# Six-well cell culture plate with lid

**Who needs it**
- Cell biology labs that grow six cultures side by side, and carry, incubate and inspect them as one unit.
- Single use, from a sterile pack. We plan 1,000,000 a year.

**Wells**
- Six round, flat-bottomed wells, each with at least 8 cm² of clear, flat floor to which cells can attach.
- At least 15 mL brim-full; normal fill is up to 3 mL.
- Viewed from below: cells sit no more than 3 mm above the bench, and the windows never touch it.
- A place for each well's number.

**Lid**
- Goes on one way round only, so each well keeps its own part of the lid.
- Lifts off with less than 0.5 N.
- Lets gas reach every well, but gives dust and splashes no straight path in or across.
- Condensation over one well must not run to the next.

**Handling**
- Ten filled plates stack within 250 mm, do not slide off each other, and still breathe.
- Empty plate and lid: 70 g at most.
- Gripper: 26 N at mid-length of the long sides, 5 mm above the bench.
- Pipette tip: 10 N on a well floor.

**Must fit**
- Base outline to ANSI/SLAS 1: 127.76 × 85.48 mm, ±0.25 mm, corner radius 1.6 to 4.8 mm.
- Well grid: 3 × 2 at 39.12 mm pitch, centred on the base.
- Lid-handling equipment: upper wall 122.5 to 124.5 × 80.5 to 82.3 mm; lid 0.4 to 1.2 mm larger inside, reaching at least 6.5 mm down and ending above the base flange.

**Environment**
- 37 °C at 95% humidity; shipping and storage from −20 to 60 °C.
- Culture medium inside, 70% ethanol wipes outside.
- One gamma dose of up to 25 kGy. No autoclaving.

---

## What the grid leaves for a well

The pitch is fixed at 39.12 mm, so everything between two wells competes with the growth area. Two well rims need about 1 mm each. Something must also hang from the lid between them to stop condensation, with a gap on both sides for gas and for the lid's play. That leaves a mouth of about 35.4 mm.

With 1° of draft over the depth, the bore is 34.8 mm at the floor. A 0.3 mm corner radius leaves a flat window 34.2 mm across, or 9.2 cm².

Over that bore, 15 mL needs 15.5 mm of depth. I take 18 mm, which gives 17.4 mL. The height then adds up as 2.4 mm to the cell surface, 18 mm of well, a 0.4 mm vent gap and a 1.2 mm cover: 22.0 mm for each plate in a stack.

## Clear, clean and thrown away

Polypropylene is too hazy for microscopy. Polycarbonate is clear and survives an autoclave, but nobody will autoclave this plate. Clear medical polystyrene bears gamma rays and the temperature range, and gas plasma makes its surface hold cells. Both pieces use it.

Thermoforming is the first alternative for the body. A cup of this shape has about three times the area of its mouth, so the sheet would thin to a third on average, and unevenly. The windows need a controlled thickness, and a million a year justifies steel tools. Both pieces are injection moulded in straight-pull tools, so every wall is drafted and nothing is undercut.

## Getting melt to six windows

A solid block with six bores would weigh about 114 g (109 cm³ at 1.05 g/cm³) and cool slowly. The body is therefore a shell: a base flange, an upper wall, a 1.2 mm deck and six hanging cups with walls of 1.0 to 1.5 mm.

If the deck ran unbroken between the cups, melt would reach each floor last, down its walls from all sides, and could trap air or leave a weld line in the window. Instead, two deep pockets open between the wells. Their floors lie level with the wells' floors and join them into one sheet, 1.3 mm thick. One gate under the middle of the plate feeds that sheet. The floors are thicker than most of the walls, so they fill first, and the melt ends at the rims and the foot.

The gate lies between the two middle wells, outside any window. Its stub is drilled back into a dimple 2 mm wide and 0.6 mm deep, so no scar reaches the bench. Seven webs, 0.8 mm thick at the deck, join neighbouring cups. Ejectors press on the deck and the pocket floors, away from the windows.

## Floors off the bench, flange in the gripper

The floors' undersides hang 1.1 mm above the bench. For 10 N at the centre of a floor, plate bending gives 0.09 mm of sag with a clamped edge and 0.22 mm with a hinged one (1.3 mm thick, 17.4 mm radius, 3.2 GPa). Neither touches the bench.

The gripper is harder on the shape. It presses 5 mm up, while the outer wall hangs from a deck whose underside is at 17.2 mm. Alone, the wall would take 26 N × 12.2 mm = 317 N·mm. A short rib behind each long wall at every well, one of them at mid-length, carries the push into the cup and on through the web to the opposite side. Four more ribs brace each end wall.

The ribs are 0.6 mm thick at their lower ends and 0.8 mm at the deck, thin against the walls they join, which limits sink. They stop 6 mm above the bench, just over the surface of 3 mL of medium at 5.5 mm.

The flange is 1.5 mm thick and 9.5 mm high, with fine upright serrations on its long sides. These are 0.2 mm deep and run out at the shoulder, so the tool can draw. The lowest 0.5 mm stays plain, to keep the base outline unbroken.

## A lid that only gravity holds

A snap would hold the lid better, but releasing it would jerk open wells full of medium. The lid is loose and weighs 18 g, so it lifts with 0.18 N.

Its skirt reaches 7.6 mm down the upper wall with 0.36 mm of play a side. A chamfer in its mouth, 0.5 mm wide and 0.9 mm high, catches the body from about 1 mm off centre.

A plain rectangle would fit two ways. Both corners at one end are therefore cut at 45°, by 6 mm on the body, and the lid matches. Turned round, the lid's cut corners land on the body's square ones and that end stands visibly high.

## Gas turns corners, drops do not

A cover resting on the well rims would close them. Eight pads, 0.4 mm high, rest on the body's outer rim instead and set the same gap over every well.

A gap alone would let splashes cross. A ring round each well hangs 1 mm from the cover and reaches 0.6 mm below the rims. Gas must rise inside the skirt, cross the outer rim, pass under the ring and climb over the well's rim. No straight line follows that route. The rings are 39.1 mm in mean diameter, so neighbours merge into one wall that holds condensation over its own well.

Ring and rim stand about 0.54 mm apart. A lid pushed into a corner shifts 0.51 mm diagonally, so they still clear, but only by about 0.04 mm as drawn, which moulding tolerances may use up. A touch would close the gap at one point only, but could draw condensation onto the rim, so the rings must be thinned to suit. The well rims stand 2 mm above the deck, which keeps spills out.

## Ten high

The next plate's foot stands on the cover, directly over the skirt. A ridge 0.8 mm high enters its hollow base with 0.25 mm of play a side, and a 35° flank leads it in.

A filled plate weighs 0.75 N. The lowest lid of ten bears nine, but I allow for ten, or 7.5 N. With the lid's own weight, the pads bear about 3.5 MPa on the 0.4 mm flat of the rim. The long skirt takes about 2 N between pads 114 mm apart. Counting the skirt alone as a beam, it sags 0.16 mm and leaves 0.24 mm of the vent gap.

The lid's pin gate breaks off on a nib at the ridge's inner edge, outside the view of the wells and inside the next plate's hollow. Rings and pads are 0.7 mm thick under a 1.2 mm cover, again against sink.

## Assembly

The only bought part is the sterile pack, which isn't in the model yet. Mould both pieces, drill back the body's gate, cool them flat and inspect. Plasma-treat the open wells, match the cut corners, lower the lid, pack and irradiate.

## Check against the brief

- **Flat floor and volume:** met, 9.2 cm² (at least 8) and 17.4 mL (at least 15).
- **Cell height, windows off the bench:** met, 2.4 mm (at most 3) and 1.1 mm.
- **Well numbers:** met as space only; a 5 mm disc beside each well is still blank.
- **One orientation, lift-off force:** met, cut corners and 0.18 N (under 0.5).
- **Gas path and condensation:** the geometry is met as drawn, but the rings' clearance stays open; gas exchange in an incubator is to be tested.
- **Stack of ten:** height met, 220.8 of 250 mm. The ridge stops sliding. Venting under long load at 37 °C is to be tested, because polystyrene creeps.
- **Mass:** met by calculation, 59 of 70 g.
- **Gripper, 26 N:** to be tested. The middle rib averages 3.3 MPa (26 N over 11.2 × 0.7 mm), but the push lands 1 mm below it, so its lower end takes more, still to be worked out.
- **Pipette tip, 10 N:** sag is met, 0.22 of 1.1 mm; cracking is to be tested.
- **Base outline and grid:** met at the foot as drawn. Draft would take a corner radius of 1.6 mm, the lower limit, to 1.4 mm at the shoulder, which is too sharp. The base corners therefore have a 2 mm radius at the foot, which leaves 1.8 mm at the shoulder (2 − 9.5 × tan 1°). The upper wall and the lid share the 2 mm radius. Draft also takes 0.33 mm off both base sizes at the shoulder, beyond the 0.25 mm allowed, so the flange needs 0.5° instead (0.17 mm). Shrinkage of 0.5% is 0.64 mm over the length, so the tool must allow for it and mouldings must be measured.
- **Lid-handling sizes:** met; wall 123.6 to 124 × 81.6 to 82 mm (at most 124.5 × 82.3), lid 0.7 mm larger (0.4 to 1.2), skirt reaching 7.6 mm down (at least 6.5) and ending 3.3 mm above the flange.
- **Environment:** temperature, humidity, medium and gamma dose are met by the choice of material (polystyrene softens near 90 °C, takes up under 0.1% water and bears well over 25 kGy); crazing under ethanol wipes is to be tested.

Three other weak spots remain. The 9.5 mm flange gives a tall gripping face, but exceeds the standard's tallest, 7.62 mm, so equipment taught to that height needs resetting. The buyer must still agree to that, or the flange come down. A lid pushed fully sideways can stand 0.12 mm outside the base on a long side; its skirt must lose that much outside. Melt may also close round air in the outer wall near the shoulder, which a mould trial must show; the tool then needs a vent there.

design.py (build123d, millimetres) builds the pieces and their assembly, and ends with product, the parts list, where each made piece names the folder of its shop programs. Its other words: bodies: what moves as one, the first standing still; joints: a tree, each at 0 in the pose drawn; after: joints that move first; loose: taken away before the rest moves; stops: copies that meet at the end of a range; order: each copy with the way it comes from, and how far; show: about six seconds of the product at work; carries: the load of its use; yearly: how many are made in a year; spec: the ratings, loads, sizes and flows of such a product; turn: leaves its place by turning.

FILE: design.py
from math import acos, asin, cos, degrees, radians, sin, sqrt, tan

from build123d import *


WALL = 1.2
DRAFT, RIB_DRAFT = 1, 0.5
SLOPE, RIB_SLOPE = tan(radians(DRAFT)), tan(radians(RIB_DRAFT))
EDGE_R, INSIDE_R, ROOT_R = 0.3, 0.5, 0.2
ON_BASE = (Align.CENTER, Align.CENTER, Align.MIN)

# Plate
BASE_L, BASE_W, CORNER_R = 127.76, 85.48, 2  # SBS footprint, for nests, stages and readers
FLANGE_H = 9.5
FLANGE_T = 1.5  # bears a hard pinch, and stands on the lid below it in a stack
BODY_L, BODY_W, BODY_KEY = 124, 82, 6  # SBS top, at the shoulder
HEIGHT, RIM_H, RIM_T = 20.4, 2, 1
DECK_Z = HEIGHT - RIM_H
COLUMNS, ROWS, PITCH = 3, 2, 39.12
WELL_D, CUP_T = 34.8, 1.1  # bore at the floor (9.5 cm2); wall
FLOOR_T = 1.3  # thicker than the walls, so that the floors fill first
WELL_DEPTH = 18  # leaves the floors 1.1 clear of the bench
FLOOR_Z = HEIGHT - WELL_DEPTH
MOUTH_D = WELL_D + 2 * WELL_DEPTH * SLOPE
UNDER_FLOOR, UNDER_SHOULDER, UNDER_DECK = FLOOR_Z - FLOOR_T, FLANGE_H - WALL, DECK_Z - WALL
WEB_T, WEB_R, END_RIB_PITCH = 0.8, 0.6, 20
RIB_L = 10  # from the base's outline into the cup
RIB_T, RIB_Z = 0.6, 6  # at the ribs' lower ends, above the level of the medium
DISC_D, DISC_H = 5, 0.2  # blank discs for the wells' numbers
DISC_X, DISC_Y = -15, 36  # from the middle of its well; from the middle of the plate
GRIP_COUNT, GRIP_PITCH, GRIP_DEPTH = 191, 0.635, 0.2  # serrations, 40 to the inch
GRIP_Z = 0.5  # the base's edge stays unbroken below them
DIMPLE_D, DIMPLE_H = 2, 0.6  # sinks the gate's scar, under the middle of the plate

# Lid
LID_L, LID_W, LID_H, LID_KEY = 127, 85, 9.2, 7  # SBS lid, at the skirt's edge
CEILING_Z = LID_H - WALL
LEAD_W, LEAD_H = 0.5, 0.9  # lead-in of the skirt
RING_D, RING_T = 39.1, 0.7
RING_H, RING_DRAFT = 1, 5  # reaches 0.6 down round the well's rim, clear of it wherever the lid lies
PAD_L, PAD_T = 2.5, 0.7
PAD_H = 0.4  # the vent gap over the rims
PAD_FROM_CORNER, PAD_FROM_KEY = 5, 1
RIDGE_T, RIDGE_PLAY = 1.1, 0.25  # at its foot, inside the flange of the next plate in a stack
RIDGE_H, RIDGE_FLANK = 0.8, 35  # the sloping flank leads that flange in
RIDGE_L, RIDGE_W = BASE_L - 2 * (FLANGE_T + RIDGE_PLAY), BASE_W - 2 * (FLANGE_T + RIDGE_PLAY)
PANEL_L, PANEL_W, PANEL_H, PANEL_X = 21, 4, 0.2, 58
NIB_D, NIB_X = 1.4, -60.7  # the gate breaks off a nib in the ridge, clear of the next plate

LEAN_CORNER, LEAN_TURN = (52, -123.5), 35
LEAN_TILT = degrees(asin(HEIGHT / (LID_W - WALL + LEAD_W)))
LEAN = Pos(*LEAN_CORNER) * Rot(Z=LEAN_TURN) * Rot(X=LEAN_TILT) * Pos(LID_L / 2, LID_W / 2)
SEAT = Pos(Z=HEIGHT + PAD_H - CEILING_Z)


def keyed(length, width, key, inset=0):
    """An outline with both corners of its +X end cut off, drawn in all round by inset."""
    with BuildSketch() as outline:
        Rectangle(length - 2 * inset, width - 2 * inset)
        chamfer(outline.vertices().group_by(Axis.X)[-1], key - inset * (2 - sqrt(2)))
        fillet(outline.vertices(), max(CORNER_R - inset, INSIDE_R))
    return outline.sketch


def facing_down(z):
    return -Plane.XY.offset(z)


def edges_at(part, z):
    return part.edges().filter_by_position(Axis.Z, z - 0.01, z + 0.01)


def wells():
    return GridLocations(PITCH, PITCH, COLUMNS, ROWS)


def pockets():
    return GridLocations(PITCH, PITCH, COLUMNS - 1, ROWS - 1)


def discs():
    return [Pos(DISC_X) * place for place in GridLocations(PITCH, 2 * DISC_Y, COLUMNS, ROWS)]


def web_roots(part):
    """The upright edges where the webs meet the cups."""
    return [edge for edge in part.edges() if edge.bounding_box().size.Z > WELL_DEPTH / 2 and edge.geom_type != GeomType.LINE]


def make_plate():
    rim_r, foot_r = MOUTH_D / 2 + RIM_T, WELL_D / 2 + CUP_T

    with BuildPart() as rib:
        with BuildSketch(Plane.XZ):
            with Locations((0, (RIB_Z + DECK_Z) / 2)):
                Trapezoid(RIB_T + 2 * (DECK_Z - RIB_Z) * RIB_SLOPE, DECK_Z - RIB_Z, 90 - RIB_DRAFT, rotation=180)
        extrude(amount=RIB_L / 2, both=True)

    with BuildPart() as ribs:  # from the cups to the walls
        with GridLocations(PITCH, BASE_W - RIB_L, COLUMNS, 2):
            add(rib.part)
        with GridLocations(BASE_L - RIB_L, PITCH, 2, ROWS), GridLocations(0, END_RIB_PITCH, 1, 2):
            add(rib.part, rotation=(0, 0, 90))

    with BuildPart() as hollow:  # the room under the deck, less cups, pockets and ribs
        with BuildSketch():
            RectangleRounded(BASE_L - 2 * FLANGE_T, BASE_W - 2 * FLANGE_T, INSIDE_R)
        extrude(amount=UNDER_SHOULDER, taper=DRAFT)
        with BuildSketch(Plane.XY.offset(UNDER_SHOULDER)):
            add(keyed(BODY_L, BODY_W, BODY_KEY, WALL))
        extrude(amount=UNDER_DECK - UNDER_SHOULDER, taper=DRAFT)
        drop = UNDER_DECK - UNDER_FLOOR
        with Locations((0, 0, UNDER_FLOOR)), wells():
            Cone(foot_r, foot_r + drop * SLOPE, drop, align=ON_BASE, mode=Mode.SUBTRACT)
        with BuildSketch(facing_down(UNDER_DECK)):
            Rectangle((COLUMNS - 1) * PITCH + WEB_T, (ROWS - 1) * PITCH + WEB_T)
        extrude(amount=drop, taper=RIB_DRAFT, mode=Mode.SUBTRACT)
        fillet(web_roots(hollow), WEB_R)
        for z, radius in ((UNDER_FLOOR, 2 * INSIDE_R), (UNDER_SHOULDER, INSIDE_R), (UNDER_DECK, INSIDE_R)):
            fillet(edges_at(hollow, z), radius)
        add(ribs.part, mode=Mode.SUBTRACT)
        fillet([edge for edge in hollow.edges(Select.NEW) if edge.center().Z > RIB_Z + 0.01], ROOT_R)

    with BuildPart() as recess:  # the room round the well rims, and two deep pockets between the wells
        with BuildSketch(facing_down(HEIGHT)):
            add(keyed(BODY_L, BODY_W, BODY_KEY, RIM_T + (HEIGHT - FLANGE_H) * SLOPE))
        extrude(amount=RIM_H, taper=DRAFT)
        with BuildSketch(facing_down(DECK_Z)):
            with pockets():
                Rectangle(PITCH - WEB_T, PITCH - WEB_T)
        extrude(amount=DECK_Z - FLOOR_Z, taper=RIB_DRAFT)  # their floors lie level with the wells'
        with Locations((0, 0, FLOOR_Z)), wells():
            Cone(rim_r + WELL_DEPTH * RIB_SLOPE, rim_r, WELL_DEPTH, align=ON_BASE, mode=Mode.SUBTRACT)
        fillet([*web_roots(recess), *edges_at(recess, FLOOR_Z), *edges_at(recess, DECK_Z)], EDGE_R)

    with BuildPart() as bore:
        with Locations((0, 0, FLOOR_Z)):
            Cone(WELL_D / 2, MOUTH_D / 2, WELL_DEPTH, align=ON_BASE)
        fillet(edges_at(bore, FLOOR_Z), EDGE_R)

    with BuildPart() as groove:  # one serration, leaning with the flange
        with BuildSketch(Plane.XY.offset(GRIP_Z)):
            with Locations((0, BASE_W / 2 - GRIP_Z * SLOPE)):
                RegularPolygon(GRIP_DEPTH, 4)
        extrude(amount=FLANGE_H, dir=(0, -SLOPE, 1))

    with BuildPart() as plate:
        # Base flange and keyed upper wall
        with BuildSketch():
            RectangleRounded(BASE_L, BASE_W, CORNER_R)
        extrude(amount=FLANGE_H, taper=DRAFT)
        with BuildSketch(Plane.XY.offset(FLANGE_H)):
            add(keyed(BODY_L, BODY_W, BODY_KEY))
        extrude(amount=HEIGHT - FLANGE_H, taper=DRAFT)
        fillet(edges_at(plate, FLANGE_H), EDGE_R)

        # Underside, deck and wells; then rounded rims
        add([hollow.part, recess.part], mode=Mode.SUBTRACT)
        with wells():
            add(bore.part, mode=Mode.SUBTRACT)
        fillet(edges_at(plate, HEIGHT), EDGE_R)

        # Number discs on the deck, and the dimple at the gate
        with BuildSketch(Plane.XY.offset(DECK_Z)):
            with Locations(discs()):
                Circle(DISC_D / 2)
        extrude(amount=DISC_H, taper=DRAFT)
        with Locations((0, 0, UNDER_FLOOR)):
            Cone(DIMPLE_D / 2, 0, DIMPLE_H, align=ON_BASE, mode=Mode.SUBTRACT)

        # Serrated grips on both long sides
        with PolarLocations(0, 2), GridLocations(GRIP_PITCH, 0, GRIP_COUNT, 1):
            add(groove.part, mode=Mode.SUBTRACT)
    return plate.part


def make_lid():
    with BuildPart() as ring:
        tip_t = RING_T - 2 * RING_H * tan(radians(RING_DRAFT))
        with BuildSketch(Plane.XZ):
            Polygon(((RING_D - tip_t) / 2, CEILING_Z - RING_H), ((RING_D + tip_t) / 2, CEILING_Z - RING_H),
                    ((RING_D + RING_T) / 2, CEILING_Z), ((RING_D - RING_T) / 2, CEILING_Z), align=None)
        revolve(axis=Axis.Z)

    with BuildPart() as lid:
        # Cover and keyed skirt
        with BuildSketch():
            add(keyed(LID_L, LID_W, LID_KEY))
        extrude(amount=LID_H, taper=DRAFT)
        fillet(edges_at(lid, LID_H), EDGE_R)
        with BuildSketch():
            add(keyed(LID_L, LID_W, LID_KEY, WALL))
        extrude(amount=CEILING_Z, taper=DRAFT, mode=Mode.SUBTRACT)
        fillet(edges_at(lid, CEILING_Z), EDGE_R)
        foot = lid.faces().sort_by(Axis.Z)[0]
        chamfer(foot.inner_wires()[0].edges(), LEAD_W, LEAD_H, reference=foot)

        # Condensation rings, which run into each other
        with wells():
            add(ring.part)

        # Two pads at each corner stand on the plate's outer rim
        with BuildSketch(facing_down(CEILING_Z)):
            for end, back in ((-1, PAD_FROM_CORNER), (1, LID_KEY + PAD_FROM_KEY)):
                with Locations((end * (LID_L / 2 - back), 0)), GridLocations(0, LID_W - 2 * WALL - PAD_L, 1, 2):
                    Rectangle(PAD_T, PAD_L)
                with Locations((end * (LID_L / 2 - WALL - PAD_L / 2), 0)), GridLocations(0, LID_W - 2 * back, 1, 2):
                    Rectangle(PAD_L, PAD_T)
        extrude(amount=PAD_H, taper=DRAFT)

        # Stacking ridge, blank name panel and gate nib
        with BuildSketch(Plane.XY.offset(LID_H)):
            add(keyed(RIDGE_L, RIDGE_W, BODY_KEY))
        extrude(amount=RIDGE_H, taper=RIDGE_FLANK)
        with BuildSketch(facing_down(LID_H + RIDGE_H)):
            add(keyed(RIDGE_L, RIDGE_W, BODY_KEY, RIDGE_T))
        extrude(amount=RIDGE_H, taper=DRAFT, mode=Mode.SUBTRACT)
        with BuildSketch(Plane.XY.offset(LID_H)):
            with Locations((PANEL_X, 0)):
                SlotOverall(PANEL_L, PANEL_W, rotation=90)
        extrude(amount=PANEL_H, taper=DRAFT)
        with Locations((NIB_X, 0, LID_H)):
            Cone(NIB_D / 2 + RIDGE_H * SLOPE, NIB_D / 2, RIDGE_H, align=ON_BASE)
    return lid.part


if __name__ == "__main__":
    assembly = Compound(children=[
        Location() * make_plate(),  # Plate-1
        LEAN * make_lid(),  # Lid-1
    ])

LIFT = 15
half_turn, half_tilt = radians(LEAN_TURN / 2), radians(LEAN_TILT / 2)
SWING = 2 * degrees(acos(cos(half_turn) * cos(half_tilt)))
SWING_AXIS = -Vector(tan(half_tilt) / tan(half_turn), tan(half_tilt), 1).normalized()
SEATED = (SEAT.position - LEAN.position).dot(SWING_AXIS) / SWING_AXIS.Z
chord = SEAT.position - LEAN.position - Vector(0, 0, SEATED)
PIVOT = LEAN.position + (chord + SWING_AXIS.cross(chord) / tan(radians(SWING / 2))) / 2

# Handling: only its weight resists the lid, and the plate is gripped by its serrated flange
LID_N, FILLED_N, OPEN_N = 0.18, 0.75, 0.57  # the lid; the plate with 3 mL a well, lidded and open
BY_SKIRT = {"grip": "Lid-1", "at": (LEAN * Pos(-LID_L / 2, 0, LID_H / 2)).position, "hold": "Plate-1", "by": [], "source": "worked"}
BY_FLANGE = {"grip": "Plate-1", "at": [0, -BASE_W / 2, FLANGE_H / 2], "source": "estimated"}

product = {
    "name": "6-well cell culture plate with lid",
    "yearly": 1000000,
    # Plasma treatment of the wells, the peel pack and gamma sterilising follow moulding and are left out
    "pieces": {
        "Plate": {"folder": "plate", "material": "PS medical", "finish": "clear"},
        "Lid": {"folder": "lid", "material": "PS medical", "finish": "clear"},
    },
    "bodies": {"plate": ["Plate-1"], "lid": ["Lid-1"]},
    "joints": [{"name": "lid", "type": "turn-slide", "on": "plate", "moves": "lid", "loose": True,
                "at": PIVOT, "axis": [0, 0, 1], "about": SWING_AXIS,
                "range": {"slide": [SEATED, LIFT], "turn": [0, SWING]},
                "after": {"lid.slide": LIFT, "lid.turn": SWING}}],
    "stops": [{"joint": "lid.slide", "at": SEATED, "between": ["Lid-1", "Plate-1"]}],
    "order": [{"put": ["Plate-1"]}, {"put": ["Lid-1"], "from": [0, 0, 1], "travel": 30}],
    "show": [{"move": {"lid.slide": LIFT}, "seconds": 0.5},
             {"move": {"lid.turn": SWING}, "seconds": 1.1},
             {"move": {"lid.slide": SEATED}, "seconds": 1.1},
             {"move": {"lid.slide": SEATED}, "seconds": 0.8},
             {"move": {"lid.slide": LIFT}, "seconds": 1},
             {"move": {"lid.turn": 0}, "seconds": 1},
             {"move": {"lid.slide": 0}, "seconds": 0.5}],
    # A stack of ten stands on the lid, whose pads pass the load to the plate's rim
    "carries": [{"on": ["Lid-1"], "newtons": 10 * FILLED_N}, {"on": ["Plate-1"], "newtons": 10 * FILLED_N}],
    "spec": {
        # SBS plate holds for the footprint only: the flange and the plate are taller than the standard's
        "mates": [["Plate-1", "SBS plate"], ["Plate-1", "SBS top"], ["Plate-1", "wells 6"], ["Lid-1", "SBS lid"]],
        # Only condensate wets the lid, and ethanol is a 70% wipe of the outside
        "wetted": ["Plate-1", "Lid-1"], "meets": ["water", "ethanol"], "range_c": [-20, 60], "grams": 59,
        "loads": [{"on": "Plate-1", "newtons": 26, "way": [0, 1, 0], "at": BY_FLANGE["at"]},  # a gripper's jaw
                  {"on": "Plate-1", "newtons": 10, "way": [0, 0, -1], "at": [0, PITCH / 2, FLOOR_Z]}],  # a pipette tip
        "acts": [
            {"act": "lift", "joint": "lid.slide", "from": 0, "to": LIFT, **BY_SKIRT,
             "curve": [[0, LID_N], [LIFT, LID_N]]},
            {"act": "carry the lid over the wells", "joint": "lid.turn", "from": 0, "to": SWING, **BY_SKIRT,
             "curve": [[0, LID_N], [SWING, LID_N]]},
            {"act": "plate lid on", "joint": "lid.slide", "from": LIFT, "to": SEATED, **BY_SKIRT,
             "curve": [[LIFT, -LID_N], [SEATED, -LID_N]]},
            {"act": "plate grip", "mate": "plate gripper", **BY_FLANGE, "by": ["jaw pads"],
             "curve": [[0, 0], [0.5, 8]]},
            {"act": "stack on another plate", "mate": "SBS lid", **BY_FLANGE, "by": ["weight"],
             "curve": [[0, -FILLED_N], [RIDGE_H, -FILLED_N]]},
            {"act": "plate in nest", "mate": "SBS nest", **BY_FLANGE, "by": ["the nest's spring"],
             "curve": [[0, 0], [1, 3], [4, 2]]},
            {"act": "plate lid off", "joint": "lid.slide", "from": SEATED, "to": LIFT, **BY_SKIRT,
             "curve": [[SEATED, LID_N], [LIFT, LID_N]]},
            {"act": "tilt on one edge to pipette", "mate": "tip 1000", **BY_FLANGE, "by": ["weight"],
             "curve": [[0, OPEN_N / 2], [30, OPEN_N / 3]]},
        ],
    },
}
